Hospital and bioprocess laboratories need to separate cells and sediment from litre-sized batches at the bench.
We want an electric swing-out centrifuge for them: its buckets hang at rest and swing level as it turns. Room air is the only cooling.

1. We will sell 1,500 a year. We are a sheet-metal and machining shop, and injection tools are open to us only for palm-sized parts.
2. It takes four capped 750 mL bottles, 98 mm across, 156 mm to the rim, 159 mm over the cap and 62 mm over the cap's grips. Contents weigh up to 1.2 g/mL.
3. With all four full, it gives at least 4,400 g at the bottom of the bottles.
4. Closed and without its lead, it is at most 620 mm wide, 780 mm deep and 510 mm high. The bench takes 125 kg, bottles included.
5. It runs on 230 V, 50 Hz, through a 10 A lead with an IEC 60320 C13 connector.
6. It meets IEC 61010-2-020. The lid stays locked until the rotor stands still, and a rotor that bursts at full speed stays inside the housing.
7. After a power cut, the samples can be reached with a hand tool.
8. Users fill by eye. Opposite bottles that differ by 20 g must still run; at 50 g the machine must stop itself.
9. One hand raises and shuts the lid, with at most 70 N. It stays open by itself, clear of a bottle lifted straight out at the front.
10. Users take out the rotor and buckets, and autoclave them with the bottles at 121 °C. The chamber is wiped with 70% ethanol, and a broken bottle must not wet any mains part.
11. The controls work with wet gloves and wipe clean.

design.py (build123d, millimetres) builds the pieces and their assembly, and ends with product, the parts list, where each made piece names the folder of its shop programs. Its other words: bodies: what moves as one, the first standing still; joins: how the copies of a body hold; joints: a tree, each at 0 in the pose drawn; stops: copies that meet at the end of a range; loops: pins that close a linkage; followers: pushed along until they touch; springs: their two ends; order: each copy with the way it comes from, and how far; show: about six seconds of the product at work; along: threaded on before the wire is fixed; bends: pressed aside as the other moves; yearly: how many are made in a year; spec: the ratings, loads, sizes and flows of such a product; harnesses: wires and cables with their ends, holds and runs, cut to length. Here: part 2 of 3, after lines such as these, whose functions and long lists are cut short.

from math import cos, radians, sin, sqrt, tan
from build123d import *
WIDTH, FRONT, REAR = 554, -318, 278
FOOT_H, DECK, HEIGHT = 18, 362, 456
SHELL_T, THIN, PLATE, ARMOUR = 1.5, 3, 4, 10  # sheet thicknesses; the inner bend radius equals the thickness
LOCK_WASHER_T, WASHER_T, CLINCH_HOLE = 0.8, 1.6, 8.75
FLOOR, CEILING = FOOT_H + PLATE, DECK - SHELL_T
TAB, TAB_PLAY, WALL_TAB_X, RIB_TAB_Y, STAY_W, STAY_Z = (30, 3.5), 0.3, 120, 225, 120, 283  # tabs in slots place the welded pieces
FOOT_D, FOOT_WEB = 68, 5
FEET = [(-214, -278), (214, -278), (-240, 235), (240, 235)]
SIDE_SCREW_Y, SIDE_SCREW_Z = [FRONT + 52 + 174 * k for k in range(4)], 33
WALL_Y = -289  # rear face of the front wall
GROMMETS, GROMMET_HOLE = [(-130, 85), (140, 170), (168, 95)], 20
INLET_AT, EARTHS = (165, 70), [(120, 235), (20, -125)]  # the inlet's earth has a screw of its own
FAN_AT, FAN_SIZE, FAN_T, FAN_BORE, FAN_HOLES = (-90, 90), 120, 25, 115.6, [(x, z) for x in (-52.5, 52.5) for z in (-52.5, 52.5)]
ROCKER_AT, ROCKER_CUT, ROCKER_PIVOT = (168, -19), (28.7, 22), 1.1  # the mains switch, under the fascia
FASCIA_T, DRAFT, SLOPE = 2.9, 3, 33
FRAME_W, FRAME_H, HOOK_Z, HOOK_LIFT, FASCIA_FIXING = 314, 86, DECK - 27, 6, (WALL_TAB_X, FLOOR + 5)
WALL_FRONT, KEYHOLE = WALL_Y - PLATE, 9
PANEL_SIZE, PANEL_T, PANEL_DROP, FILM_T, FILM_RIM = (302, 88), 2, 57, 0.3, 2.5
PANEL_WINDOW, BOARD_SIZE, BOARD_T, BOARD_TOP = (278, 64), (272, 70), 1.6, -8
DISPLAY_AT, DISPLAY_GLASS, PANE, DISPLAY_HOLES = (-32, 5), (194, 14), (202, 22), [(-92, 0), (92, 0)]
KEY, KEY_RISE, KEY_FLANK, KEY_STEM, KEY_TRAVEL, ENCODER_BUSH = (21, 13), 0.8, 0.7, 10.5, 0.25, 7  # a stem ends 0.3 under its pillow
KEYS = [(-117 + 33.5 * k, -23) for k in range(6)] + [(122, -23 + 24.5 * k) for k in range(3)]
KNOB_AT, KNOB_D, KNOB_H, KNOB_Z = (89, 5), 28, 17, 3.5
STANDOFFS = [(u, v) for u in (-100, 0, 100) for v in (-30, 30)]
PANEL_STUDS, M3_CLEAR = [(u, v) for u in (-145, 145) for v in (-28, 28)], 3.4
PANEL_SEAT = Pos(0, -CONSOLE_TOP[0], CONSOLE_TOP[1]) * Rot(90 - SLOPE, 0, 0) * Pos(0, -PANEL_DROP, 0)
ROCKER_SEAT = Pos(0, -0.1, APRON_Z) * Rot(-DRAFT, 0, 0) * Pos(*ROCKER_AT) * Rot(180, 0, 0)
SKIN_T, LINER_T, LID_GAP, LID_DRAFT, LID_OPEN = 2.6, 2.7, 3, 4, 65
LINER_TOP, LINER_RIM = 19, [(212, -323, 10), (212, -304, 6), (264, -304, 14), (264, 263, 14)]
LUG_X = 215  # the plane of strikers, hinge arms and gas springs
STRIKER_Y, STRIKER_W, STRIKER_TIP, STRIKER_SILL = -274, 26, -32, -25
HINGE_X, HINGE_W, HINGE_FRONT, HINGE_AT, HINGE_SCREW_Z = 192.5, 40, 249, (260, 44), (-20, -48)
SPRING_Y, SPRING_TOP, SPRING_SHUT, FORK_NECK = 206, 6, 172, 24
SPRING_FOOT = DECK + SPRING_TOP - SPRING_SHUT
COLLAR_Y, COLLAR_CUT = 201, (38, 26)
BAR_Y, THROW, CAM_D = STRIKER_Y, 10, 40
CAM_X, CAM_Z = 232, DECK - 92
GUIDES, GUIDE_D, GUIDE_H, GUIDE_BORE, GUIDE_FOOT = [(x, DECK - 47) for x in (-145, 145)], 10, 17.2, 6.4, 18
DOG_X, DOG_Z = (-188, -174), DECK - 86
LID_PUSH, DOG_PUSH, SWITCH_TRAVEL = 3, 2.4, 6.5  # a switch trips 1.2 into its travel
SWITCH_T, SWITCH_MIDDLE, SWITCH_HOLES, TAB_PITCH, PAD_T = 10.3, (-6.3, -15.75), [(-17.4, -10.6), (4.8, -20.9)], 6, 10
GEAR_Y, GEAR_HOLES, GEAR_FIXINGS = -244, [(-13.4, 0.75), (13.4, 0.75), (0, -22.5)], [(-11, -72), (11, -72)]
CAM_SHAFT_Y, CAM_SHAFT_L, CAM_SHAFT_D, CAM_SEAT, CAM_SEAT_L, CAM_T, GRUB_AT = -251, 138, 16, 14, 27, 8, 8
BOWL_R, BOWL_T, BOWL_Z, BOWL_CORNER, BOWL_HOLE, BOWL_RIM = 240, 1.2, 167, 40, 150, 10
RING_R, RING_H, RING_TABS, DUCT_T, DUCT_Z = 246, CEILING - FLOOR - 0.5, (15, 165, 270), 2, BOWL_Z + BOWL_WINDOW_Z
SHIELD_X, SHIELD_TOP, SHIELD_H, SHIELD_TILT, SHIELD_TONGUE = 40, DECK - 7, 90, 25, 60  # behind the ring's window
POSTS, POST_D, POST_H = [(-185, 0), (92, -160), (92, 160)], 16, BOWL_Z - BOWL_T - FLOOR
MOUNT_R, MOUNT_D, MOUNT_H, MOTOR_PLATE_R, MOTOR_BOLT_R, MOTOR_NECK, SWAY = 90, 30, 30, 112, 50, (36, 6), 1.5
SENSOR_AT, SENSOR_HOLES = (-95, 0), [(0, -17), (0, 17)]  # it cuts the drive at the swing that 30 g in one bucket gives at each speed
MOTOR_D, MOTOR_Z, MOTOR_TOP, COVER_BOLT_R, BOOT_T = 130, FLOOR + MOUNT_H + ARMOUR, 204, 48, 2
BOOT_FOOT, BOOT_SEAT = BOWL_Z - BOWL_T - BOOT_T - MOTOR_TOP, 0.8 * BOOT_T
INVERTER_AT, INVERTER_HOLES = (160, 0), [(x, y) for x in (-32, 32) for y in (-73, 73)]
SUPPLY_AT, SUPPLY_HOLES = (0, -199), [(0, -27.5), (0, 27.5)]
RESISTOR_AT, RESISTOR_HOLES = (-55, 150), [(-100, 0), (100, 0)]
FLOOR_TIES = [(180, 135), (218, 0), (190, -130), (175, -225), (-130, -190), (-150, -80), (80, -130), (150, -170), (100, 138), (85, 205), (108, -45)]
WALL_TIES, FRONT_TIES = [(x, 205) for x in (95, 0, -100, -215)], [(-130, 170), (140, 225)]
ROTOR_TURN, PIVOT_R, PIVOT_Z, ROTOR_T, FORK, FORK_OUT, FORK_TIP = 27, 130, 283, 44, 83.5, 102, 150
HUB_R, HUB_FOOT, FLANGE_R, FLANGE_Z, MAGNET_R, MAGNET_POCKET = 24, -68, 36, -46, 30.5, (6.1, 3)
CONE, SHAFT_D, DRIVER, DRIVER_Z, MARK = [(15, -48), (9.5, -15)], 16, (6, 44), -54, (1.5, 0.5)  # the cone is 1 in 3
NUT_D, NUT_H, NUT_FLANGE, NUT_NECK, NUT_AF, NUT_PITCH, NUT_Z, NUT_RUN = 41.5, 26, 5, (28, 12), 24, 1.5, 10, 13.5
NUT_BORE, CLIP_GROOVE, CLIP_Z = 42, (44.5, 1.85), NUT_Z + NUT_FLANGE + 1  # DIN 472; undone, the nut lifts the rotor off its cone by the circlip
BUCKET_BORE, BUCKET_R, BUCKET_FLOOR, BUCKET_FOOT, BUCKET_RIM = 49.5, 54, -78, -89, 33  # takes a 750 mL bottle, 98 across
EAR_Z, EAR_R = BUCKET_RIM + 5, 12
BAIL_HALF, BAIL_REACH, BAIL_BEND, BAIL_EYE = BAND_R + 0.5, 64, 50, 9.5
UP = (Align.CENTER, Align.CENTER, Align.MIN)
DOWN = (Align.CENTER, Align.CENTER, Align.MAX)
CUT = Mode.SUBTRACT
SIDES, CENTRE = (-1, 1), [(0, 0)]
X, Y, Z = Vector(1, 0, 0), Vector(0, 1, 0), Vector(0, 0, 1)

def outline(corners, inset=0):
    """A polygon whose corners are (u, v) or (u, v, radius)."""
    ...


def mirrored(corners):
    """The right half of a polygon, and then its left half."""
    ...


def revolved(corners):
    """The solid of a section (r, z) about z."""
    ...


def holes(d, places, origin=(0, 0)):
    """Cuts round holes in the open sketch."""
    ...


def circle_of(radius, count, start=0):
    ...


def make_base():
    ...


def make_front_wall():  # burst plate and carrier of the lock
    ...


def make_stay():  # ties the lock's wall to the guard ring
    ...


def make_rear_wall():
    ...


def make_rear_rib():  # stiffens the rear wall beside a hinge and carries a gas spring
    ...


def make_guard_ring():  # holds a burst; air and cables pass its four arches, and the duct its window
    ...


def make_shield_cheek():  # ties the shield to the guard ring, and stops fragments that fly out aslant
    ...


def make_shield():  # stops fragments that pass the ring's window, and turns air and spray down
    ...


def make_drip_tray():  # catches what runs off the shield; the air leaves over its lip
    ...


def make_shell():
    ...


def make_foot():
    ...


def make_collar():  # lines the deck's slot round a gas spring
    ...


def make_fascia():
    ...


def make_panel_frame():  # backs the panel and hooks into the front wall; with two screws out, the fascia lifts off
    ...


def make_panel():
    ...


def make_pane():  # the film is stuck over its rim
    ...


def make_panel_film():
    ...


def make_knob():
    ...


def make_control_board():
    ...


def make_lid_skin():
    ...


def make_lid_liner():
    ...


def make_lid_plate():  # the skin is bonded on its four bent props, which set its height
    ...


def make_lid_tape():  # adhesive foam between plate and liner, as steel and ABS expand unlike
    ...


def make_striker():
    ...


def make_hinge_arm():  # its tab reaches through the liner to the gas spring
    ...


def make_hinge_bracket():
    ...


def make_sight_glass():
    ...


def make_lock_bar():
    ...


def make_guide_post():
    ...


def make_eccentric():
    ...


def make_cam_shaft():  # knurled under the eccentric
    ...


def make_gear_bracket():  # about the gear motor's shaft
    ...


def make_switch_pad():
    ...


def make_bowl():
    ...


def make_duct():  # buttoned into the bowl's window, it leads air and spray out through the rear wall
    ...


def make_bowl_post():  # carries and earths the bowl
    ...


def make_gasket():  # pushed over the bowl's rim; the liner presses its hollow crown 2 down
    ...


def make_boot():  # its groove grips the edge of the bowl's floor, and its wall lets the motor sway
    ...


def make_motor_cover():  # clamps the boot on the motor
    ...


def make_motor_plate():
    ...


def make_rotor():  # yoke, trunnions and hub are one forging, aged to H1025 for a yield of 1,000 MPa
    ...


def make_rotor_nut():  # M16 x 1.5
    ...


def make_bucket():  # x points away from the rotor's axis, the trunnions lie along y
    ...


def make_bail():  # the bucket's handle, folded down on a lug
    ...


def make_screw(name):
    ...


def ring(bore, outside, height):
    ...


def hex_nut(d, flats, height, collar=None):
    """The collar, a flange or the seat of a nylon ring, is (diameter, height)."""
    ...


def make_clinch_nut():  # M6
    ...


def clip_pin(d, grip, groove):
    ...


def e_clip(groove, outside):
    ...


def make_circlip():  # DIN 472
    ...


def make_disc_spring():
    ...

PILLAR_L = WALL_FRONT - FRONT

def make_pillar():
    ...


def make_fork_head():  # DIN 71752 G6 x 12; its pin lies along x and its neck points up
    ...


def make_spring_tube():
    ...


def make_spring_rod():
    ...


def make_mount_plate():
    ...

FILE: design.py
def make_mount_rubber():
    r, top = MOUNT_D / 2, MOUNT_H
    return revolved([(0, 9), (6.2, 9), (6.2, 2), (r, 2), (r, top - 2), (6.2, top - 2), (6.2, top - 9), (0, top - 9)])


def make_motor():
    r, top = MOTOR_D / 2, MOTOR_TOP - MOTOR_Z
    with BuildPart() as motor:
        neck = [(MOTOR_NECK[0], top), (MOTOR_NECK[0], top + MOTOR_NECK[1]), (15.05, top + MOTOR_NECK[1])]  # holds the shaft seal above the cover
        add(revolved([(0, 0), (r, 0), (r, 22), (r - 11, 22), (r - 11, top - 22), (r, top - 22), (r, top, 3), *neck, (15.05, 10), (0, 10)]))
        with Locations(*[(0, 0, z) for z in range(31, 112, 10)]):
            add(ring(MOTOR_D - 24, MOTOR_D, 3))  # cooling ribs
        with Locations((0, 0, 45)):
            Box(MOTOR_D + 32, 20, 18)  # sockets for power and for the sensors
        with Locations((0, MAGNET_R, top)):
            Cylinder(4, PIVOT_Z + FLANGE_Z - MOTOR_TOP - 3, align=UP)  # speed sensor
        with Locations(*circle_of(MOTOR_BOLT_R, 4, 45)):
            Cylinder(4, 18, align=UP, mode=CUT)
        with Locations((0, 0, top)), Locations(*circle_of(COVER_BOLT_R, 3)):
            Cylinder(2, 12, align=DOWN, mode=CUT)
    return motor.part


SHAFT_TOP = NUT_Z + NUT_RUN


def make_motor_shaft():  # z = 0 is the plane of the pivots
    foot, r = MOTOR_Z + 10 - PIVOT_Z, SHAFT_D / 2
    with BuildPart() as shaft:
        add(revolved([(0, foot), (CONE[0][0], foot), *CONE, (r, CONE[1][1]), (r, SHAFT_TOP - 1), (r - 1, SHAFT_TOP), (0, SHAFT_TOP)]))
        with Locations((0, 0, DRIVER_Z)):
            Cylinder(DRIVER[0] / 2, DRIVER[1], rotation=(0, 90, 0))
        with Locations((0, 0, SHAFT_TOP)):
            Box(SHAFT_D, *MARK, align=DOWN, mode=CUT)  # shows how the driver lies
    return shaft.part


def make_fan_frame():  # blows toward -z
    with BuildPart() as frame:
        with BuildSketch(Plane.XY, Plane.XY.offset(FAN_T - 4)):
            RectangleRounded(FAN_SIZE, FAN_SIZE, 6)
            holes(4.3, FAN_HOLES)
        extrude(amount=4)
        Cylinder(FAN_SIZE / 2 - 0.2, FAN_T, align=UP)
        Hole(FAN_BORE / 2)
        Cylinder(21, 3.4, align=UP)
        Cylinder(4, 18, align=UP)
        with PolarLocations(0, 2, angular_range=180):
            Box(FAN_BORE + 1, 4.4, 3.4, align=UP)
    return frame.part


def make_fan_wheel():
    with BuildPart() as wheel:
        with Locations((0, 0, 14)):
            Cylinder(21, 20)
            with PolarLocations(36, 7):
                Box(38, 24, 1.5, rotation=(40, 0, 0))
        Cylinder(4.05, 18, align=UP, mode=CUT)
    return wheel.part


def make_gear_motor():
    with BuildPart() as motor:
        with Locations((0, -7)):
            Cylinder(18.5, 26.5, align=DOWN)
            Cylinder(17.25, 57.3, align=DOWN)
            with GridLocations(22, 0, 2, 1):
                Box(0.5, 3, 63.3, align=DOWN)  # terminals
        Cylinder(6, 6, align=UP)
        Cylinder(3.03, 12, mode=CUT)
        with Locations(*GEAR_HOLES):
            Cylinder(1.5, 4, align=DOWN, mode=CUT)
    return motor.part


def d_shaft(foot, top, flat, over):
    with BuildPart() as shaft:
        with Locations((0, 0, top)):
            Cylinder(3, top - foot, align=DOWN)
            with Locations((0, over)):
                Box(6, 6, flat, align=DOWN, mode=CUT)
    return shaft.part


def make_microswitch():  # V3 size; the origin is the free plunger's tip, which points along y
    with BuildPart() as switch:
        with BuildSketch():
            with Locations(SWITCH_MIDDLE):
                RectangleRounded(27.8, 15.9, 1)
            holes(3.1, SWITCH_HOLES)
        extrude(amount=SWITCH_T / 2, both=True)
        Cylinder(1.7, 35.4, rotation=(90, 0, 0), mode=CUT)
        with Locations((11.6, SWITCH_MIDDLE[1])), GridLocations(0, TAB_PITCH, 1, 3):
            Box(8, 0.5, 4.8)  # break, common and make
    return switch.part


def make_plunger():
    return revolved([(0, 0), (1.6, 0, 1), (1.6, 11.2), (0, 11.2)])


def make_tact_switch():
    with BuildPart() as switch:
        Box(6, 6, 3.5, align=UP)
        with GridLocations(0, 4.5, 1, 2):
            Box(9, 0.7, 0.3, align=UP)
        with Locations((0, 0, 2.45)):
            Cylinder(1.85, 2, align=UP, mode=CUT)
    return switch.part


def make_encoder():
    with BuildPart() as encoder:
        Box(12, 13.2, 6.5, align=UP)
        Cylinder(ENCODER_BUSH / 2, 13.5, align=UP)
        with Locations((0, 0, 4)):
            Cylinder(3.03, 10, align=UP, mode=CUT)
    return encoder.part


def make_display():
    with BuildPart() as display:
        Box(DISPLAY_GLASS[0] + 10, DISPLAY_GLASS[1] + 10, -BOARD_TOP - 0.3, align=UP)
        with Locations(*DISPLAY_HOLES):
            Cylinder(1.5, 5.5, align=UP, mode=CUT)
    return display.part


def snap_body(width, height, depth, panel):
    """The part of a snap-in unit that passes its cut-out, with a barb at each side."""
    with BuildPart() as body:
        Box(width - 0.3, height - 0.3, depth, align=DOWN)
        with BuildSketch(Plane.XZ):
            add(outline(mirrored([(width / 2 - 0.5, -panel - 7), (width / 2 + 0.6, -panel - 0.1)])))
        extrude(amount=4, both=True)
    return body.part


INLET_PINS = {"L": (-7, 3), "N": (7, 3), "PE": (0, 7)}


def make_inlet():
    with BuildPart() as inlet:
        add(snap_body(27.5, 32, 24, THIN))
        Box(31, 36, 3, align=UP)
        with BuildSketch(Plane.XY.offset(3)):
            add(outline(mirrored([(12.3, -3.3), (12.3, 8.3), (7.3, 13.3)])))
        extrude(amount=-16.5, mode=CUT)
        with Locations((0, -10, 3)):
            Box(24, 8, 1, mode=CUT)  # fuse drawer
        for name, at in INLET_PINS.items():
            with Locations((*at, -13.5)):
                Box(2, 4, 15 if name == "PE" else 12, align=UP)  # IEC 60320 C14: the earth pin makes first
                Box(0.8, 6.3, 18.5, align=DOWN)
    return inlet.part


def make_mains_switch():
    with BuildPart() as switch:
        add(snap_body(28.5, 22, 17, FASCIA_T))
        Box(31, 25, 2.2, align=UP)
        Box(26.2, 20.3, 11.2, mode=CUT)
        with Locations((0, 0, ROCKER_PIVOT)):
            Cylinder(0.65, 21.2, rotation=(90, 0, 0), mode=CUT)
        with Locations((5, 0, -17)), GridLocations(10, 11, 2, 2):
            Box(0.8, 6.3, 9, align=DOWN)
    return switch.part


def make_rocker():
    with BuildPart() as rocker:
        with BuildSketch(Plane.XZ):
            Circle(12.95)
            add(outline([(0, 1.4), (-13, 3.2), (-13, -2), (13, -2), (13, 3.2)]), mode=Mode.INTERSECT)
        extrude(amount=10, both=True)
        Cylinder(0.6, 21.1, rotation=(90, 0, 0))
    with BuildPart() as off, Locations(Pos(0, 0, ROCKER_PIVOT) * Rot(0, -8, 0)):
        add(rocker.part)
    return off.part


def flanged_box(flange, body, fixings):
    with BuildPart() as unit:
        Box(*flange, align=UP)
        Box(*body, align=UP)
        with Locations(*fixings):
            Hole(2.25)
    return unit.part


def make_supply():
    with BuildPart() as supply:
        Box(51, 78, 28, align=UP)
        with Locations((0, 39, 16)):
            Box(51, 28, 12, align=UP, mode=CUT)  # terminal step
        with Locations(*SUPPLY_HOLES):
            Cylinder(1.5, 3, align=UP, mode=CUT)
    return supply.part


def make_grommet():
    r = GROMMET_HOLE / 2
    return revolved([(r - 2, -2), (r + 3, -2, 1), (r + 3, 0), (r, 0), (r, PLATE), (r + 0.8, PLATE), (r - 0.5, PLATE + 2), (r - 2, PLATE + 2)])


def make_tie_mount():
    with BuildPart() as mount:
        Box(19, 19, 1.5, align=UP)
        Box(8, 8, 4.5, align=UP)
        with Locations((0, 0, 1.5)):
            Box(4, 8, 1.6, align=UP, mode=CUT)
    return mount.part


BOTTLE_H = 156


def make_bottle():
    return revolved([(0, 0), (49, 0, 11), (49, 129, 24), (25, 135, 2), (25, BOTTLE_H), (22.5, BOTTLE_H), (22.5, 133.8, 3), (47.3, 127.7, 22.3), (47.3, 2, 9.3), (0, 2)])


def make_bottle_cap():  # z = 0 is its ceiling, on the bottle's rim
    with BuildPart() as cap:
        add(revolved([(25, -19), (28.5, -19), (28, 3, 3), (19.5, 3, 1), (19, -6), (0, -6), (0, -8), (21, -8), (22, 0), (25, 0)]))
        with Locations((0, 0, -6)):
            Box(40, 3, 8.5, align=UP)
        with Locations((0, 0, -19)), PolarLocations(28.3, 8):
            Cylinder(2.5, 17, align=UP)
    return cap.part


# Places


def on(point, normal=Z, x_dir=None):
    return Plane(point, x_dir or (Y if abs(normal.X) else X), normal).location


def spot(place, *point):
    return (place * Pos(*point)).position


def switch_holes(seat):
    return [spot(seat, *hole) for hole in SWITCH_HOLES]


SWITCH_Y = WALL_Y + PAD_T + SWITCH_T / 2
SWITCHES = [on((-LUG_X, SWITCH_Y, DECK + STRIKER_TIP + LID_PUSH), Y, -X),  # left striker down
            on((DOG_X[0] + DOG_PUSH, SWITCH_Y, DOG_Z), -Y, -Z),  # locked
            on((DOG_X[1] + 2 * THROW - DOG_PUSH, SWITCH_Y, DOG_Z), Y, -Z),  # released
            on((LUG_X, WALL_Y + SWITCH_T / 2, DECK + STRIKER_TIP + LID_PUSH), Y, -X)]  # right striker down; it lies between wall and bar
PUSHED = [LID_PUSH, 0, DOG_PUSH, LID_PUSH]
LID = Pos(0, 0, DECK)
GEAR = on((CAM_X, GEAR_Y, CAM_Z), -Y)
CAM = on((CAM_X, CAM_SHAFT_Y, CAM_Z), -Y)
INLET = on((INLET_AT[0], REAR, INLET_AT[1]), Y, -X)
FAN, SENSOR = on((FAN_AT[0], REAR - THIN - FAN_T, FAN_AT[1]), Y), Pos(*SENSOR_AT, MOTOR_Z)
PANEL, ROCKER = Pos(0, FRONT, 0) * PANEL_SEAT, Pos(0, FRONT, 0) * ROCKER_SEAT
BOARD = PANEL * Pos(0, 0, BOARD_TOP)
HUB = Pos(0, 0, PIVOT_Z) * Rot(0, 0, ROTOR_TURN)
BUCKETS = [Rot(0, 0, ROTOR_TURN + 90 * k) * Pos(PIVOT_R, 0, PIVOT_Z) for k in range(4)]
MOUNTS = [Pos(x, y, FLOOR) for x, y in circle_of(MOUNT_R, 3, 90)]
MOUNT_SEATS, PLATE_SEATS = [place * on((0, 0, -PLATE), -Z) for place in MOUNTS], [place * Pos(0, 0, MOUNT_H + ARMOUR) for place in MOUNTS]
MOTOR_SEATS = [on((x, y, MOTOR_Z - ARMOUR), -Z) for x, y in circle_of(MOTOR_BOLT_R, 4, 45)]
SHELL_SEATS = [on((s * WIDTH / 2, y, SIDE_SCREW_Z), s * X) for s in SIDES for y in SIDE_SCREW_Y]  # serrated washers bite through the paint and earth the shell
SPRING_PINS = [on((s * (LUG_X - 6), SPRING_Y, z), s * X, Y) for z in (SPRING_FOOT, DECK + SPRING_TOP) for s in SIDES]
HINGE_PINS = [LID * on((s * (LUG_X + PLATE / 2 + 0.4), *HINGE_AT), -s * X, -Z) for s in SIDES]
TIES = [on((x, y, FLOOR), Z, Y if abs(x) > 100 else X) for x, y in FLOOR_TIES] + [on((x, WALL_Y, z), Y) for x, z in WALL_TIES] + [on((x, WALL_FRONT, z), -Y, Z) for x, z in FRONT_TIES]
FLIP, ON_WASHER = Rot(180, 0, 0), Pos(0, 0, LOCK_WASHER_T)

# Machine screws that have no lock washer or lock nut get thread-locking compound
SCREWS = {"Shell screw": "ISO7380 M4x8", "Foot screw": "ISO7380 M4x10", "Post screw": "ISO7380 M6x12", "Hinge screw": "ISO7380 M6x12", "Mount screw": "ISO4762 M8x12",
          "Plate screw": "ISO4762 M8x18", "Motor screw": "ISO4762 M8x25", "Cover screw": "ISO7380 M4x12", "Unit screw": "ISO7380 M4x8", "Earth screw": "ISO7380 M4x6",
          "Supply screw": "ISO4762 M3x6", "Gear screw": "ISO4762 M3x6", "Board screw": "ISO4762 M3x6", "Bracket screw": "ISO4762 M4x8", "Guide screw": "ISO4762 M6x30",
          "Switch screw": "ISO4762 M3x25", "Low switch screw": "ISO7380 M3x14", "Fascia screw": "ISO7380 M4x10", "Fan screw": "TAPPING 4.8x13", "Sensor screw": "ISO7380 M4x10"}

if __name__ == "__main__":
    screw = {name: make_screw(size) for name, size in SCREWS.items()}
    foot, rib, collar, striker, arm, bracket = make_foot(), make_rear_rib(), make_collar(), make_striker(), make_hinge_arm(), make_hinge_bracket()
    bucket, bail, bottle, cap = make_bucket(), make_bail(), make_bottle(), make_bottle_cap()
    small_washer = ring(4.3, 8, LOCK_WASHER_T)
    assembly = Compound(children=[
        Pos(0, 0, FOOT_H) * make_base(),  # Base-1
        Pos(0, WALL_Y, 0) * make_front_wall(),  # Front wall-1
        Pos(0, REAR, 0) * make_rear_wall(),  # Rear wall-1
        *[Pos(s * LUG_X, 0, 0) * rib for s in SIDES],  # Rear rib
        Pos(0, 0, FLOOR) * make_guard_ring(),  # Guard ring-1
        Pos(0, 0, STAY_Z) * make_stay(),  # Stay-1
        *[Pos(s * (SHIELD_X + ARMOUR / 2), 0, 0) * make_shield_cheek() for s in SIDES],  # Shield cheek
        Pos() * make_shield(),  # Shield-1
        Pos() * make_drip_tray(),  # Drip tray-1
        *[Pos(x, y, 0) * foot for x, y in FEET],  # Foot
        *[on((x, y, FOOT_H), -Z) * ring(4.3, 8, FOOT_WEB) for x, y in FEET],  # Foot spacer
        *[on((x, y, FOOT_H - FOOT_WEB), -Z) * ring(4.3, 12, 1) for x, y in FEET],  # Foot washer
        *[on((x, y, FOOT_H - FOOT_WEB - 1), -Z) * screw["Foot screw"] for x, y in FEET],  # Foot screw
        Pos() * make_shell(),  # Shell-1
        *[place * small_washer for place in SHELL_SEATS],  # Shell lock washer
        *[place * ON_WASHER * screw["Shell screw"] for place in SHELL_SEATS],  # Shell screw
        *[Pos(s * LUG_X, COLLAR_Y, DECK) * collar for s in SIDES],  # Collar
        *[place * end * make_mount_plate() for place in MOUNTS for end in (Pos(), Pos(0, 0, MOUNT_H) * FLIP)],  # Mount plate
        *[place * make_mount_rubber() for place in MOUNTS],  # Mount rubber
        *[place * ring(8.4, 15, LOCK_WASHER_T) for place in MOUNT_SEATS + PLATE_SEATS + MOTOR_SEATS],  # Drive lock washer
        *[place * ON_WASHER * screw["Mount screw"] for place in MOUNT_SEATS],  # Mount screw
        Pos(0, 0, MOTOR_Z - ARMOUR) * make_motor_plate(),  # Motor plate-1
        *[place * ON_WASHER * screw["Plate screw"] for place in PLATE_SEATS],  # Plate screw
        Pos(0, 0, MOTOR_Z) * make_motor(),  # Motor-1
        HUB * make_motor_shaft(),  # Motor shaft-1
        *[place * ON_WASHER * screw["Motor screw"] for place in MOTOR_SEATS],  # Motor screw
        SENSOR * flanged_box((20, 44, 4), (20, 24, 14), SENSOR_HOLES),  # Imbalance sensor-1
        *[SENSOR * Pos(x, y, 4) * screw["Sensor screw"] for x, y in SENSOR_HOLES],  # Sensor screw
        *[Pos(x, y, FLOOR) * make_bowl_post() for x, y in POSTS],  # Bowl post
        *[on((x, y, z), way) * screw["Post screw"] for z, way in ((FOOT_H, -Z), (BOWL_Z + WASHER_T, Z)) for x, y in POSTS],  # Post screw
        *[Pos(x, y, BOWL_Z) * ring(6.4, 12, WASHER_T) for x, y in POSTS],  # Sealing washer
        Pos(0, 0, BOWL_Z) * make_bowl(),  # Bowl-1
        Pos(0, 0, DUCT_Z) * make_duct(),  # Duct-1
        LID * make_gasket(),  # Gasket-1
        Pos(0, 0, MOTOR_TOP) * make_boot(),  # Boot-1
        *[Pos(x, y, MOTOR_TOP) * ring(4.3, 8, BOOT_SEAT) for x, y in circle_of(COVER_BOLT_R, 3)],  # Cover spacer
        Pos(0, 0, MOTOR_TOP + BOOT_SEAT) * make_motor_cover(),  # Motor cover-1
        *[Pos(x, y, MOTOR_TOP + BOOT_SEAT + SHELL_T) * screw["Cover screw"] for x, y in circle_of(COVER_BOLT_R, 3)],  # Cover screw
        HUB * make_rotor(),  # Rotor-1
        *[HUB * Pos(x, y, FLANGE_Z) * ring(0, 6, 3) for x, y in circle_of(MAGNET_R, 6, 30)],  # Magnet
        HUB * make_disc_spring(),  # Disc spring-1
        HUB * Pos(0, 0, NUT_Z) * make_rotor_nut(),  # Rotor nut-1
        HUB * Pos(0, 0, CLIP_Z) * make_circlip(),  # Circlip-1
        *[place * bucket for place in BUCKETS],  # Bucket
        *[place * Pos(0, 0, EAR_Z) * bail for place in BUCKETS],  # Bail
        *[place * on((s * (BAIL_HALF + SHELL_T + 0.2), 0, EAR_Z), s * X) * revolved([(0, -8), (2.02, -8), (2.02, 0), (3.6, 0), (3.6, 2.4, 2.2), (0, 2.4)]) for place in BUCKETS for s in SIDES],  # Bail pin
        *[place * Pos(0, 0, BUCKET_FLOOR) * bottle for place in BUCKETS],  # Bottle
        *[place * Pos(0, 0, BUCKET_FLOOR + BOTTLE_H) * cap for place in BUCKETS],  # Bottle cap
        LID * make_lid_skin(),  # Lid skin-1
        LID * make_lid_liner(),  # Lid liner-1
        LID * Pos(0, 0, LINER_TOP) * make_lid_tape(),  # Lid tape-1
        LID * make_lid_plate(),  # Lid plate-1
        Pos(0, 0, HEIGHT) * make_sight_glass(),  # Sight glass-1
        *[Pos(s * LUG_X, STRIKER_Y, DECK) * striker for s in SIDES],  # Striker
        *[Pos(s * LUG_X, 0, DECK) * arm for s in SIDES],  # Hinge arm
        *[Pos(s * HINGE_X, 0, DECK) * bracket for s in SIDES],  # Hinge bracket
        *[on((s * HINGE_X, REAR, DECK + z), Y) * screw["Hinge screw"] for s in SIDES for z in HINGE_SCREW_Z],  # Hinge screw
        *[on((s * HINGE_X, REAR - 2 * THIN, DECK + z), -Y) * make_clinch_nut() for s in SIDES for z in HINGE_SCREW_Z],  # Hinge nut
        *[place * clip_pin(8, 45, 6) for place in HINGE_PINS],  # Hinge pin
        *[place * Pos(0, 0, 45) * e_clip(6, 12) for place in HINGE_PINS],  # Hinge clip
        *[Pos(s * LUG_X, SPRING_Y, SPRING_FOOT) * make_spring_rod() for s in SIDES],  # Gas spring rod
        *[Pos(s * LUG_X, SPRING_Y, DECK + SPRING_TOP) * FLIP * make_spring_tube() for s in SIDES],  # Gas spring tube
        *[Pos(s * LUG_X, SPRING_Y) * end * make_fork_head() for end in (Pos(0, 0, SPRING_FOOT), LID * Pos(0, 0, SPRING_TOP) * FLIP) for s in SIDES],  # Fork head
        *[place * clip_pin(6, 12.2, 4) for place in SPRING_PINS],  # Fork pin
        *[place * Pos(0, 0, 12.2) * e_clip(4, 9) for place in SPRING_PINS],  # Fork clip
        Pos(2 * THROW, BAR_Y, 0) * make_lock_bar(),  # Lock bar-1
        *[on((x, WALL_Y, z), Y) * make_guide_post() for x, z in GUIDES],  # Guide post
        *[on((x, WALL_Y + GUIDE_H, z), Y) * ring(6.4, 18, WASHER_T) for x, z in GUIDES],  # Guide washer
        *[on((x, WALL_Y + GUIDE_H + WASHER_T, z), Y) * screw["Guide screw"] for x, z in GUIDES],  # Guide screw
        *[on((x, WALL_FRONT, z), -Y) * hex_nut(6, 10, 6, (14.2, 1.1)) for x, z in GUIDES],  # Guide nut
        CAM * make_cam_shaft(),  # Cam shaft-1
        CAM * Pos(THROW, 0, CAM_SEAT_L) * Rot(0, 180, 0) * make_eccentric(),  # Eccentric-1
        CAM * on((0, 7.5, GRUB_AT), Y) * revolved([(0, 0), (2, 0), (2, -4.5), (1.5, -5), (0, -5)]),  # Set screw-1
        Pos(CAM_X, GEAR_Y, CAM_Z) * make_gear_bracket(),  # Gear bracket-1
        *[on((CAM_X + x, WALL_Y + THIN, CAM_Z + z), Y) * screw["Bracket screw"] for x, z in GEAR_FIXINGS],  # Bracket screw
        GEAR * make_gear_motor(),  # Gear motor-1
        GEAR * d_shaft(-5.9, 21, 12, 5.5),  # Gear motor shaft-1
        *[GEAR * Pos(x, y, THIN) * screw["Gear screw"] for x, y in GEAR_HOLES],  # Gear screw
        *[place * make_microswitch() for place in SWITCHES],  # Microswitch
        *[place * on((0, -push, 0), -Y) * make_plunger() for place, push in zip(SWITCHES, PUSHED)],  # Plunger
        *[Pos(0, -(SWITCH_T + PAD_T) / 2, 0) * place * make_switch_pad() for place in SWITCHES[:3]],  # Switch pad
        *[on(p + Y * SWITCH_T / 2, Y) * screw["Switch screw"] for place in SWITCHES[:3] for p in switch_holes(place)],  # Switch screw
        *[on(p + Y * SWITCH_T / 2, Y) * screw["Low switch screw"] for p in switch_holes(SWITCHES[3])],  # Low switch screw
        Pos(0, FRONT, 0) * make_fascia(),  # Fascia-1
        *[on((x, WALL_FRONT, z), -Y) * make_pillar() for x, z in mirrored([FASCIA_FIXING])],  # Fascia pillar
        Pos() * make_panel_frame(),  # Panel frame-1
        *[on((x, FRONT - FASCIA_T, z), -Y) * screw["Fascia screw"] for x, z in mirrored([FASCIA_FIXING])],  # Fascia screw
        PANEL * make_panel(),  # Panel-1
        PANEL * Pos(0, 0, PANEL_T) * make_panel_film(),  # Panel film-1
        PANEL * Pos(*DISPLAY_AT) * make_pane(),  # Pane-1
        *[PANEL * Pos(u, v, PANEL_T) * FLIP * ring(0, 3, 12) for u, v in PANEL_STUDS],  # Panel stud
        *[PANEL * Pos(u, v, -FASCIA_T - PANEL_T) * FLIP * hex_nut(3, 5.5, 2.4) for u, v in PANEL_STUDS],  # Panel nut
        *[PANEL * Pos(u, v, PANEL_T) * FLIP * ring(3, 4.2, 10) for u, v in STANDOFFS],  # Standoff
        BOARD * Pos(0, 0, -BOARD_T) * make_control_board(),  # Control board-1
        *[BOARD * Pos(*at) * Pos(u, v, -BOARD_T) * FLIP * screw["Board screw"] for at, places in (((0, 0), STANDOFFS), (DISPLAY_AT, DISPLAY_HOLES)) for u, v in places],  # Board screw
        BOARD * Pos(*DISPLAY_AT) * make_display(),  # Display-1
        *[BOARD * Pos(u, v) * make_tact_switch() for u, v in KEYS],  # Tact switch
        *[BOARD * Pos(u, v, 2.7) * ring(0, 3.5, KEY_STEM - 2.7) for u, v in KEYS],  # Tact button
        BOARD * Pos(*KNOB_AT) * make_encoder(),  # Encoder-1
        BOARD * Pos(*KNOB_AT) * d_shaft(4, 26.5, 12, 4.5),  # Encoder shaft-1
        PANEL * Pos(*KNOB_AT, KNOB_Z) * make_knob(),  # Knob-1
        ROCKER * make_mains_switch(),  # Mains switch-1
        ROCKER * make_rocker(),  # Rocker-1
        INLET * make_inlet(),  # Inlet-1
        FAN * make_fan_frame(),  # Fan-1
        FAN * make_fan_wheel(),  # Fan wheel-1
        *[FAN * Pos(u, v, FAN_T + THIN) * screw["Fan screw"] for u, v in FAN_HOLES],  # Fan screw
        *[Pos(x, y, FLOOR) * small_washer for x, y in EARTHS],  # Earth lock washer
        *[Pos(x, y, FLOOR) * ON_WASHER * screw["Earth screw"] for x, y in EARTHS],  # Earth screw
        Pos(*INVERTER_AT, FLOOR) * flanged_box((80, 160, 4), (80, 130, 55), INVERTER_HOLES),  # Inverter-1
        Pos(*RESISTOR_AT, FLOOR) * flanged_box((215, 60, 4), (184, 60, 30), RESISTOR_HOLES),  # Brake resistor-1
        *[Pos(*at) * Pos(x, y, FLOOR + 4) * screw["Unit screw"] for at, places in ((INVERTER_AT, INVERTER_HOLES), (RESISTOR_AT, RESISTOR_HOLES)) for x, y in places],  # Unit screw
        Pos(*SUPPLY_AT, FLOOR) * make_supply(),  # Power supply-1
        *[Pos(*SUPPLY_AT) * on((x, y, FOOT_H), -Z) * screw["Supply screw"] for x, y in SUPPLY_HOLES],  # Supply screw
        *[on((x, WALL_Y, z), -Y) * make_grommet() for x, z in GROMMETS],  # Grommet
        *[place * make_tie_mount() for place in TIES],  # Tie mount
    ])


def each(name, last, first=1):
    return [f"{name}-{k}" for k in range(first, last + 1)]


def put(copies, way=None, travel=40):
    return {"put": [copies] if isinstance(copies, str) else copies, **({"from": way, "travel": travel} if way else {})}


def lead(copies, *path):
    return {**put(copies), "path": path}


def group(name, *steps):
    return {"group": name, "steps": steps}


def way_of(place, *direction):
    return spot(place, *direction) - place.position


def joint(name, kind, parent, at, axis, limits=None, **more):
    """A joint that moves the body of the same name."""
    return {"name": name, "type": kind, "on": parent, "moves": name, "at": at, "axis": axis, **({"range": limits} if limits else {}), **more}


def unit(name, material, finish, grams, **more):
    return {"bought": name, "material": material, "finish": finish, "grams": grams, **more}


def threads(d, pitch, places, z0, z1, male=False):
    return [{"male": male, "d": d, "pitch": pitch, "from": [x, y, z0], "to": [x, y, z1]} for x, y in places]


def end(copy, by, at, out, row, pitch=None):
    return {"on": copy, "by": by, "at": at, "out": out, "row": row, **({"pitch": pitch} if pitch else {})}


def switch_end(k):
    """On the common tab and the make tab."""
    place = SWITCHES[k - 1]
    return end(f"Microswitch-{k}", "spade 4.8", spot(place, 15.6, SWITCH_MIDDLE[1] + TAB_PITCH / 2, 0), way_of(place, 1, 0, 0), way_of(place, 0, 1, 0), TAB_PITCH)


def through(grommet, aside=0):
    x, z = GROMMETS[grommet - 1]
    return [x + aside, WALL_Y - PLATE / 2, z]


def bundle(*via, cover="ties"):
    return {"via": via, "cover": cover}


def ties(*numbers):
    return {f"t{k}": {"tie": f"Tie mount-{k}", "at": spot(TIES[k - 1], 0, 0, 7.5), "along": way_of(TIES[k - 1], 1, 0, 0)} for k in numbers}


STEEL, ZINC, TURQUOISE, TEAL = "mild steel S235", "zinc steel", "#62bdb9 plastic", "#087484 plastic"
MADE = {
    "Base": (STEEL, ZINC), "Front wall": (STEEL, ZINC), "Rear wall": (STEEL, ZINC), "Rear rib": (STEEL, ZINC), "Stay": (STEEL, ZINC),
    "Shield": ("structural steel S355", ZINC), "Shield cheek": ("structural steel S355", ZINC), "Drip tray": (STEEL, ZINC),
    "Guard ring": ("structural steel S355", ZINC), "Shell": ("steel DC01", "white paint"), "Foot": ("rubber EPDM", "#a3a3a5 rubber"), "Collar": ("ABS", "white plastic"),
    "Motor plate": (STEEL, ZINC), "Bowl post": ("free-cutting steel 11SMnPb30", ZINC), "Bowl": ("stainless steel 304", "stainless steel"),
    "Gasket": ("silicone", "#cfd0d4 rubber"), "Boot": ("rubber EPDM", "black rubber"), "Duct": ("rubber EPDM", "dark grey rubber"), "Motor cover": ("stainless steel 304", "stainless steel"),
    "Rotor": ("stainless steel 17-4PH", "stainless steel"), "Rotor nut": ("stainless steel 303", "stainless steel"),
    "Bucket": ("aluminium 7075-T6", "black anodised"), "Bail": ("aluminium 5052-H32", "black anodised"),
    "Lid skin": ("ABS", "white plastic"), "Lid liner": ("ABS", TURQUOISE), "Lid plate": (STEEL, ZINC), "Lid tape": ("foam", "grey rubber"), "Sight glass": ("PC", "clear"),
    "Striker": ("structural steel S355", ZINC), "Hinge arm": ("structural steel S355", ZINC), "Hinge bracket": (STEEL, ZINC),
    "Lock bar": ("steel C45", ZINC), "Guide post": ("brass C360", "brass"), "Cam shaft": ("stainless steel 303", "stainless steel"), "Eccentric": ("brass C360", "brass"),
    "Gear bracket": (STEEL, ZINC), "Switch pad": ("acetal (POM)", "white plastic"),
    "Fascia": ("ABS V0", TURQUOISE), "Panel frame": ("steel DC01", ZINC), "Pane": ("PC", "clear"), "Knob": ("ABS", TEAL),
    "Panel": ("aluminium 5052-H32", "white paint"), "Panel film": ("PET", TEAL), "Control board": ("FR4", "green"),
}
MOTOR = "three-phase induction motor 230 V 750 W, ribbed, sealed cone shaft, with thermal switch and Hall speed sensor"
MOUNT = "rubber buffer mount 30 x 30 M8, two tapped holes, butyl, 40 Shore A"
GAS_SPRING = "gas spring 8/18, stroke 80, length 246, 200 N, fork heads"
GEAR_MOTOR = "gear motor 37 mm, 12 V, 20 rpm, 0.9 N m"
MICROSWITCH = "changeover microswitch, V3 body sealed to IP67, sprung overtravel plunger, gold contacts 0.1 A 30 V, three end tabs 4.8"
TACT = "key switch with snap dome, 6 mm, stem 10.5, 3.5 N"
AXIAL_FAN = "axial fan 120 x 120 x 25, 12 V, 135 m3/h"
ENCODER = "incremental encoder for a knob, 12 mm, 20 detents"
MAINS_SWITCH = "rectangular rocker switch 31 x 25, cut-out 28.5 x 22, 2-pole, 16 A"
PIECES = {
    **{name: {"folder": name.lower().replace(" ", "_"), "material": material, "finish": finish} for name, (material, finish) in MADE.items()},
    **{name: {"bought": size} for name, size in {
        **SCREWS, "Sealing washer": "NYLON M6", "Hinge nut": "CLINCH M6", "Hinge clip": "DIN6799 6", "Fork clip": "DIN6799 4",
        "Set screw": "ISO4026 M4x5", "Panel stud": "STUD M3x12", "Panel nut": "ISO4032 M3", "Standoff": "STANDOFF M3x10"}.items()},
    **{name: {"bought": SCREWS[name], "finish": "stainless steel"} for name in ("Shell screw", "Post screw", "Cover screw")},
    **dict.fromkeys(("Earth lock washer", "Shell lock washer"), unit("serrated lock washer DIN 6798 A 4.3", "spring steel", ZINC, 0.2)),
    "Drive lock washer": unit("serrated lock washer DIN 6798 A 8.4", "spring steel", ZINC, 0.8),
    "Foot spacer": unit("aluminium round spacer M4 x 5, plain, outside 8", "aluminium", "aluminium", 0.5),
    "Foot washer": unit("large washer ISO 7093 M4", "steel", ZINC, 0.8),
    "Cover spacer": unit("spacer ring 4.3 x 8 x 1.6", "stainless steel 304", "stainless steel", 0.5),
    "Mount plate": unit(MOUNT, "steel", ZINC, 14, threads=threads(8, 1.25, CENTRE, 0, 8)),
    "Mount rubber": unit(MOUNT, "rubber", "black rubber", 19),
    "Motor": unit(MOTOR, "aluminium", "aluminium", 8500, threads=threads(8, 1.25, circle_of(MOTOR_BOLT_R, 4, 45), 0, 18)
                  + threads(4, 0.7, circle_of(COVER_BOLT_R, 3), MOTOR_TOP - MOTOR_Z, MOTOR_TOP - MOTOR_Z - 12)),
    "Motor shaft": unit(MOTOR, "alloy steel 42CrMo4", "steel", 1200, threads=threads(SHAFT_D, NUT_PITCH, CENTRE, SHAFT_TOP - 24, SHAFT_TOP, True)),
    "Magnet": unit("samarium-cobalt disc magnet 6 x 3, to 250 C", "magnet SmCo", "nickel", 0.7),
    "Disc spring": unit("disc spring DIN 2093 B, 31.5 x 16.3 x 1.25, 1910 N, stainless", "stainless spring steel 301", "stainless steel", 5.6),
    "Circlip": unit("bore circlip DIN 472 42 x 1.75, groove 44.5 x 1.85, stainless", "stainless spring steel 301", "stainless steel", 5.4, flexible=True),
    "Imbalance sensor": unit("potted accelerometer with flange, 16 g, analogue output, 5 V", "PA6", "black plastic", 12),
    "Fan": unit(AXIAL_FAN, "PBT", "black plastic", 101),
    "Fan wheel": unit(AXIAL_FAN, "PBT", "black plastic", 70),
    "Fascia pillar": unit("hexagon spacer M4 x 25, male and female", "steel", ZINC, 8, threads=threads(4, 0.7, CENTRE, 0, -6, True) + threads(4, 0.7, CENTRE, PILLAR_L, PILLAR_L - 10)),
    "Bail pin": unit("round head grooved pin ISO 8746 4 x 8", "stainless steel 304", "stainless steel", 1),
    "Bottle": unit("centrifuge bottle 750 mL, 98 x 156", "PP", "#dde5f2 plastic", 80, prop=True, threads=threads(50, 4, CENTRE, BOTTLE_H - 12, BOTTLE_H, True)),
    "Bottle cap": unit("screw cap for a 750 mL centrifuge bottle", "PP", "#dde5f2 plastic", 18, prop=True, threads=threads(50, 4, CENTRE, -12, 0)),
    "Hinge pin": unit("grooved clevis pin 8 x 45", "steel", ZINC, 20),
    "Fork pin": unit("grooved clevis pin 6 x 12", "steel", ZINC, 4),
    "Gas spring rod": unit(GAS_SPRING, "steel", "chrome", 45, threads=threads(6, 1, CENTRE, 13, FORK_NECK, True)),
    "Fork head": unit(GAS_SPRING, "steel", ZINC, 15, threads=threads(6, 1, CENTRE, 13, FORK_NECK)),
    "Gas spring tube": unit(GAS_SPRING, "steel", "black paint", 85, threads=threads(6, 1, CENTRE, 13, FORK_NECK, True)),
    "Guide washer": unit("large washer ISO 7093 M6", "steel", ZINC, 3),
    "Guide nut": unit("serrated flange nut M6, class 8, zinc plated, DIN 6923", "steel", ZINC, 3.8, threads=threads(6, 1, CENTRE, 0, 6)),
    "Gear motor": unit(GEAR_MOTOR, "steel", ZINC, 163, threads=threads(3, 0.5, GEAR_HOLES, 0, -4)),
    "Gear motor shaft": unit(GEAR_MOTOR, "steel", "steel", 7),
    "Microswitch": unit(MICROSWITCH, "PBT", "black plastic", 6),
    "Plunger": unit(MICROSWITCH, "PBT", "red plastic", 0.1),
    "Display": unit("LCD module, one line of 24 characters, lit, I2C, 5 V 0.3 W", "glass", "#7fbe45 plastic", 60, threads=threads(3, 0.5, DISPLAY_HOLES, 0, 5.5)),
    "Tact switch": unit(TACT, "PA6", "black plastic", 0.25),
    "Tact button": unit(TACT, "POM", "grey plastic", 0.1),
    "Encoder": unit(ENCODER, "steel", ZINC, 4.5),
    "Encoder shaft": unit(ENCODER, "aluminium", "aluminium", 1.7),
    "Mains switch": unit(MAINS_SWITCH, "PA66", "black plastic", 11),
    "Rocker": unit(MAINS_SWITCH, "PA66", "black plastic", 3.6),
    "Inlet": unit("IEC appliance inlet C14, 10 A, with fuse, snap-in, 3 mm panel", "PA6", "black plastic", 17),  # fuse 5 x 20, T 6.3 A
    "Inverter": unit("cold-plate frequency inverter 0.75 kW, 230 V, with mains filter, power factor correction, brake chopper, zero-speed contact, 12 V fan output and RS-485", "aluminium", "aluminium", 900),
    "Brake resistor": unit("aluminium-clad brake resistor 200 ohm 300 W with thermal switch on two leads, 250 V 10 A, opens at 180 C", "aluminium", "aluminium", 650),
    "Power supply": unit("caged switch-mode supply, 230 V to 12 V, 2.1 A, with screw terminals", "aluminium", "aluminium", 150, threads=threads(3, 0.5, SUPPLY_HOLES, 0, 3)),
    "Grommet": unit("rubber grommet for a 20 mm hole, 20 x 16, 4 mm panel", "rubber", "black rubber", 2),
    "Tie mount": unit("self-adhesive cable tie mount 19 x 19", "PA66", "white plastic", 1),
}

PLACES = list(enumerate(BUCKETS, 1))
OUT = way_of(PANEL, 0, 0, 1)
OPENED, NUT_OFF = {"lid": LID_OPEN}, 360 * NUT_RUN / NUT_PITCH


def at_front(k):
    return {**OPENED, "spindle": 360 - 90 * k - ROTOR_TURN}


BODIES = {
    "frame": ["Base-1"],
    "lid": ["Lid skin-1", "Lid liner-1", "Lid tape-1", "Lid plate-1", "Sight glass-1", *each("Striker", 2), *each("Hinge arm", 2)],
    **{f"strut {k}": [f"Gas spring rod-{k}", f"Fork head-{k}", f"Fork pin-{k}", f"Fork clip-{k}"] for k in (1, 2)},
    **{f"strut tube {k}": [f"Gas spring tube-{k}", f"Fork head-{k + 2}", f"Fork pin-{k + 2}", f"Fork clip-{k + 2}"] for k in (1, 2)},
    "lock": ["Gear motor shaft-1", "Cam shaft-1", "Eccentric-1", "Set screw-1"],
    "bolt": ["Lock bar-1"],
    **{f"plunger {k}": [f"Plunger-{k}"] for k in (1, 2, 3, 4)},
    "sway": ["Motor-1", "Motor plate-1", "Motor cover-1", "Boot-1", *each("Mount plate", 6)[1::2], *each("Plate screw", 3), *each("Motor screw", 4),
             *each("Drive lock washer", 10, 4), *each("Cover screw", 3), *each("Cover spacer", 3), "Imbalance sensor-1", *each("Sensor screw", 2)],
    "spindle": ["Motor shaft-1"],
    "nut": ["Rotor nut-1"],
    "rotor": ["Rotor-1", "Disc spring-1", "Circlip-1", *each("Magnet", 6)],
    **{f"bucket {k}": [f"Bucket-{k}", *each("Bail pin", 2 * k, 2 * k - 1)] for k, _ in PLACES},
    **{f"bail {k}": [f"Bail-{k}"] for k, _ in PLACES},
    **{f"bottle {k}": [f"Bottle-{k}"] for k, _ in PLACES},
    **{f"cap {k}": [f"Bottle cap-{k}"] for k, _ in PLACES},
    **{f"key {k}": [f"Tact button-{k}"] for k in range(1, 10)},
    "fan": ["Fan wheel-1"],
    "knob": ["Knob-1", "Encoder shaft-1"],
    "rocker": ["Rocker-1"],
}

JOINTS = [
    joint("lock", "hinge", "frame", CAM.position, Y),
    joint("bolt", "slide", "frame", (0, BAR_Y, GUIDES[0][1]), X, [-2 * THROW, 0]),
    joint("lid", "hinge", "frame", spot(LID, 0, *HINGE_AT), -X, [0, LID_OPEN]),
    *[joint(f"strut {k}", "hinge", "frame", (s * LUG_X, SPRING_Y, SPRING_FOOT), X, [-1, 5]) for k, s in enumerate(SIDES, 1)],
    *[joint(f"strut tube {k}", "slide", f"strut {k}", (s * LUG_X, SPRING_Y, DECK), Z, [-6, 74]) for k, s in enumerate(SIDES, 1)],
    *[joint(f"plunger {k}", "slide", "frame", place.position, way_of(place, 0, -1, 0), [-push, SWITCH_TRAVEL - push]) for k, (place, push) in enumerate(zip(SWITCHES, PUSHED), 1)],
    joint("sway", "hinge", "frame", spot(MOUNTS[0], 0, 0, MOUNT_H / 2), -Y, [-SWAY, SWAY], flexes="Mount rubber-1"),
    joint("spindle", "hinge", "sway", HUB.position, Z),
    joint("nut", "screw", "spindle", HUB.position, Z, [0, NUT_OFF], pitch=NUT_PITCH, comes_out=True, after=OPENED),
    joint("rotor", "slide", "spindle", HUB.position, Z, [0, SHAFT_TOP - HUB_FOOT], comes_out=True, lifts_off=True),
    *[joint(f"bucket {k}", "turn-slide", "rotor", place.position, Z, {"slide": [0, 120], "turn": [0, 90]}, about=way_of(place, 0, -1, 0),
            comes_out=True, lifts_off=True, holds_by="load", after=at_front(k)) for k, place in PLACES],
    *[joint(f"bail {k}", "hinge", f"bucket {k}", spot(place, 0, 0, EAR_Z), way_of(place, 1, 0, 0), [0, 180], after=OPENED) for k, place in PLACES],
    *[joint(f"bottle {k}", "slide", f"bucket {k}", place.position, Z, [0, 120], comes_out=True, lifts_off=True, after=at_front(k)) for k, place in PLACES],
    # Bottles are capped on the bench, and not in the buckets
    *[joint(f"cap {k}", "screw", f"bottle {k}", place.position, Z, [0, 1080], pitch=4, comes_out=True, after=at_front(k)) for k, place in PLACES],
    *[joint(f"key {k}", "slide", "frame", spot(PANEL, *at), -OUT, [0, KEY_TRAVEL]) for k, at in enumerate(KEYS, 1)],
    joint("fan", "hinge", "frame", FAN.position, Y),
    joint("knob", "hinge", "frame", spot(PANEL, *KNOB_AT), -OUT),
    joint("rocker", "hinge", "frame", spot(ROCKER, 0, 0, ROCKER_PIVOT), way_of(ROCKER, 0, 1, 0), [0, 16]),
]
JOINS = [
    *[[copy, "Base-1", "weld"] for copy in ("Guard ring-1", "Front wall-1", "Rear wall-1", *each("Rear rib", 2))],  # MIG stitches
    *[[copy, "Rear wall-1", "weld"] for copy in each("Rear rib", 2)], ["Stay-1", "Front wall-1", "weld"], ["Stay-1", "Guard ring-1", "weld"],
    *[[copy, other, "weld"] for copy in each("Shield cheek", 2) for other in ("Guard ring-1", "Rear wall-1")],
    *[[copy, cheek, "weld"] for copy in ("Shield-1", "Drip tray-1") for cheek in each("Shield cheek", 2)], ["Drip tray-1", "Rear wall-1", "weld"],
    *[[copy, "Lid plate-1", "weld"] for copy in each("Striker", 2) + each("Hinge arm", 2)],
    ["Lid tape-1", "Lid plate-1", "glue"], ["Lid liner-1", "Lid tape-1", "glue"], ["Lid skin-1", "Lid plate-1", "glue"],
    ["Lid skin-1", "Lid liner-1", "glue"],  # a bead in the trough behind the liner's flange
    ["Sight glass-1", "Lid skin-1", "glue"], ["Panel film-1", "Panel-1", "glue"], ["Pane-1", "Panel film-1", "glue"],
    *[[copy, "Shell-1", "glue"] for copy in each("Collar", 2)],
    *[[copy, "Rotor-1", "glue"] for copy in each("Magnet", 6)],  # heat-cured epoxy, for the autoclave
    *[[copy, "Base-1" if k < len(FLOOR_TIES) else "Front wall-1", "glue"] for k, copy in enumerate(each("Tie mount", len(TIES)))],
    ["Gasket-1", "Bowl-1", "press"],  # pushed on by hand; its groove pinches the rim
    ["Eccentric-1", "Cam shaft-1", "press"], ["Knob-1", "Encoder shaft-1", "press"],
    *[[copy, f"Bucket-{k // 2 + 1}", "press"] for k, copy in enumerate(each("Bail pin", 8))],
    *[[copy, "Panel-1", "press"] for copy in each("Panel stud", 4) + each("Standoff", 6)],
    *[[copy, f"Hinge bracket-{k // 2 + 1}", "press"] for k, copy in enumerate(each("Hinge nut", 4))],
    *[[copy, "Control board-1", "solder"] for copy in ("Display-1", "Encoder-1", *each("Tact switch", 9))],
    ["Inlet-1", "Rear wall-1", "snap"], ["Mains switch-1", "Fascia-1", "snap"], ["Duct-1", "Bowl-1", "snap"],
    *[[copy, "Front wall-1", "snap"] for copy in each("Grommet", 3)],
]
ORDER = [
    put("Base-1"), put("Guard ring-1", Z, 80), group("wall", put("Front wall-1"), put("Stay-1", Y)), put("@wall", Z, 350), put("Rear wall-1", Z, 350), put(each("Rear rib", 2), Z, 350),
    put(each("Shield cheek", 2), Y), put(["Shield-1", "Drip tray-1"], Y),
    put(each("Foot", 4), -Z), put(each("Foot spacer", 4), -Z), put(each("Foot washer", 4), -Z), put(each("Foot screw", 4), -Z),
    lead(["Fan-1", "Fan wheel-1"], -Y * 90, Z * 340), put(each("Fan screw", 4), Y), put(each("Tie mount", 11), Z, 350),
    *[put([f"Mount rubber-{k}", *each("Mount plate", 2 * k, 2 * k - 1)], Z, 350) for k in (1, 2, 3)], put(each("Drive lock washer", 3), -Z), put(each("Mount screw", 3), -Z),
    group("drive", put(["Motor-1", "Motor shaft-1"]), put("Motor plate-1", -Z), put(each("Drive lock washer", 10, 7), -Z), put(each("Motor screw", 4), -Z),
          put("Imbalance sensor-1", Z), put(each("Sensor screw", 2), Z)),
    put("@drive", Z, 350), put(each("Drive lock washer", 6, 4), Z, 350), put(each("Plate screw", 3), Z, 350),
    put(["Inverter-1", "Brake resistor-1", "Power supply-1", *each("Earth lock washer", 2), *each("Bowl post", 3)], Z, 350),
    put(each("Unit screw", 6) + each("Earth screw", 2), Z, 350), put(each("Supply screw", 2) + each("Post screw", 3), -Z),
    put("Inlet-1", Y), put(each("Grommet", 3) + each("Fascia pillar", 2) + each("Tie mount", 17, 16), -Y), put(each("Tie mount", 15, 12), Y, 10),
    put(["Microswitch-4", "Plunger-4"], Y, 11), put(each("Low switch screw", 2), Y, 16),
    lead(each("Guide post", 2) + each("Switch pad", 3), Y * 5, Z * 120), lead("Lock bar-1", Y * 14, Z * 150),
    group("cam", put("Cam shaft-1"), put("Eccentric-1", Y)), lead("@cam", Y * 120, Z * 130),
    put(each("Guide washer", 2), Y, 10), put(each("Guide screw", 2), Y, 30), put(each("Guide nut", 2), -Y),
    *[put([f"Microswitch-{k}", f"Plunger-{k}"], Y, 11) for k in (1, 2, 3)], put(each("Switch screw", 6), Y, 26),
    group("lock motor", put(["Gear motor-1", "Gear motor shaft-1"]), put("Gear bracket-1", -Y), put(each("Gear screw", 3), -Y)),
    lead("@lock motor", Y * 39, Z * 200), put(each("Bracket screw", 2), Y, 12), put("Set screw-1", Z, 100),
    group("board", put("Control board-1"), put("Display-1", OUT), put(each("Board screw", 8, 7), -OUT), put(["Encoder-1", "Encoder shaft-1"], OUT),
          *[put([f"Tact switch-{k}", f"Tact button-{k}"], OUT) for k in range(1, 10)]),
    group("panel", put("Panel-1"), put(each("Panel stud", 4) + each("Standoff", 6), OUT), put("Panel film-1", OUT), put("Pane-1", -OUT), put("@board", -OUT), put(each("Board screw", 6), -OUT), put("Knob-1", OUT)),
    group("fascia", put("Fascia-1"), put("@panel", OUT), lead("Panel frame-1", -OUT * 25, Y * 110), put(each("Panel nut", 4), -OUT, 15), put(["Mains switch-1", "Rocker-1"], way_of(ROCKER, 0, 0, 1))),
    lead("@fascia", Z * HOOK_LIFT, -Y * 80), put(each("Fascia screw", 2), -Y),
    *[put([f"Gas spring rod-{k}", f"Gas spring tube-{k}", f"Fork head-{k}", f"Fork head-{k + 2}"], Z, 200) for k in (1, 2)],
    lead("Fork pin-1", X * 22, Z * 200), lead("Fork pin-2", -X * 22, Z * 200), put(each("Fork clip", 2), -Y, 12),
    put("Shell-1", Z, 370), *[put(each(name, last, last - 3), way) for name in ("Shell lock washer", "Shell screw") for last, way in ((4, -X), (8, X))], put(each("Collar", 2), Z),
    put("Bowl-1", Z, 220), put(each("Sealing washer", 3), Z, 220), put(each("Post screw", 6, 4), Z, 220),
    lead("Duct-1", -Y * 50, Z * 100), put(["Boot-1", "Gasket-1"], Z, 220), put(each("Cover spacer", 3), Z, 200), put("Motor cover-1", Z, 200), put(each("Cover screw", 3), Z, 200),
    group("rotor", put("Rotor-1"), put(each("Magnet", 6), -Z), put("Disc spring-1", Z), put("Rotor nut-1", Z), put("Circlip-1", Z)), put("@rotor", Z, 180),
    *[group(f"bucket {k}", put(f"Bucket-{k}"), put(f"Bail-{k}", Z), *[put(f"Bail pin-{2 * k - (s < 0)}", way_of(place, s, 0, 0)) for s in SIDES]) for k, place in PLACES],
    *[put(f"@bucket {k}", Z, 200) for k, _ in PLACES], put(each("Bottle", 4), Z, 200), put(each("Bottle cap", 4), Z, 60),
    *[group(f"hinge {k}", put(f"Hinge bracket-{k}"), put(each("Hinge nut", 2 * k, 2 * k - 1), -Y)) for k in (1, 2)],
    group("lid", put("Lid plate-1"), put(each("Striker", 2) + each("Hinge arm", 2), Z, 70), put("Lid tape-1", -Z, 90), put("Lid liner-1", -Z, 90), put("@hinge 1", Y, 60), put("@hinge 2", Y, 60),
          put("Hinge pin-1", -X, 60), put("Hinge pin-2", X, 60), put(each("Hinge clip", 2), Z), put("Lid skin-1", Z, 100), put("Sight glass-1", Z)),
    put("@lid", Z, 100), put(each("Hinge screw", 4), Y),
    *[lead(f"Fork pin-{k}", -s * X * 18, Y * 37, -s * X * 90, Y * 60) for k, s in enumerate(SIDES, 3)], put(each("Fork clip", 4, 3), -Y, 12),
]

INVERTER, SUPPLY, RESISTOR = Pos(*INVERTER_AT, FLOOR), Pos(*SUPPLY_AT, FLOOR), Pos(*RESISTOR_AT, FLOOR)
SOCKET_X, SOCKET_Z = MOTOR_D / 2 + 8, MOTOR_Z + 45
DRIVE_PLUG = [("+12V", "supply.1", "red"), ("GND", "supply.2", "black"), ("RS485_A", "link.1", "white"), ("RS485_B", "link.2", "green"), ("ENABLE", "link.3", "orange"),
              ("STOPPED", "link.4", "blue"), ("GND", "link.5", "black"), ("+5V", "sensors.1", "red"), ("TACHO", "sensors.2", "yellow"), ("HOT", "sensors.3", "violet"),
              ("GND", "sensors.4", "black"), ("+5V", "sway.1", "red"), ("SWAY", "sway.2", "grey"), ("GND", "sway.3", "black")]
LOCK_PLUG = [("LOCK_FEED", "motor.1", "red"), ("LOCK_MOTOR", "motor.2", "blue"), ("+5V", "left.1", "red"), ("LID_DOWN", "right.2", "white"),
             ("LID_DOWN", "locked.1", "white"), ("LOCKED", "locked.2", "orange"), ("RELEASED", "released.1", "grey"), ("GND", "released.2", "black")]
HARNESSES = [
    {"name": "Mains in", "after": "@lock motor",
     "ends": {"inlet": {**end("Inlet-1", "spade 6.3", spot(INLET, 0, 4, -32), -Y, X), "pins": {name: spot(INLET, *at, -32) for name, at in INLET_PINS.items()}},
              "earth": end("Earth screw-1", "ring M4", (*EARTHS[0], FLOOR), X, Z),
              "switch": end("Mains switch-1", "spade 6.3", spot(ROCKER, 10, 0, -26), way_of(ROCKER, 0, 0, -1), way_of(ROCKER, 0, 1, 0), 11)},
     "holds": ties(1, 2, 3, 4),
     "runs": [["inlet", 120, "t1", 148, "t2", 140, "t3", 100, "t4", 165, through(3, 3), "switch"], ["inlet", 85, "earth"]],
     "wires": [["L", "inlet.L", "switch.1", "0.75 mm2 brown", 4.8], ["N", "inlet.N", "switch.2", "0.75 mm2 blue", 4.8], ["PE", "inlet.PE", "earth.1", "1 mm2 green-yellow"]]},
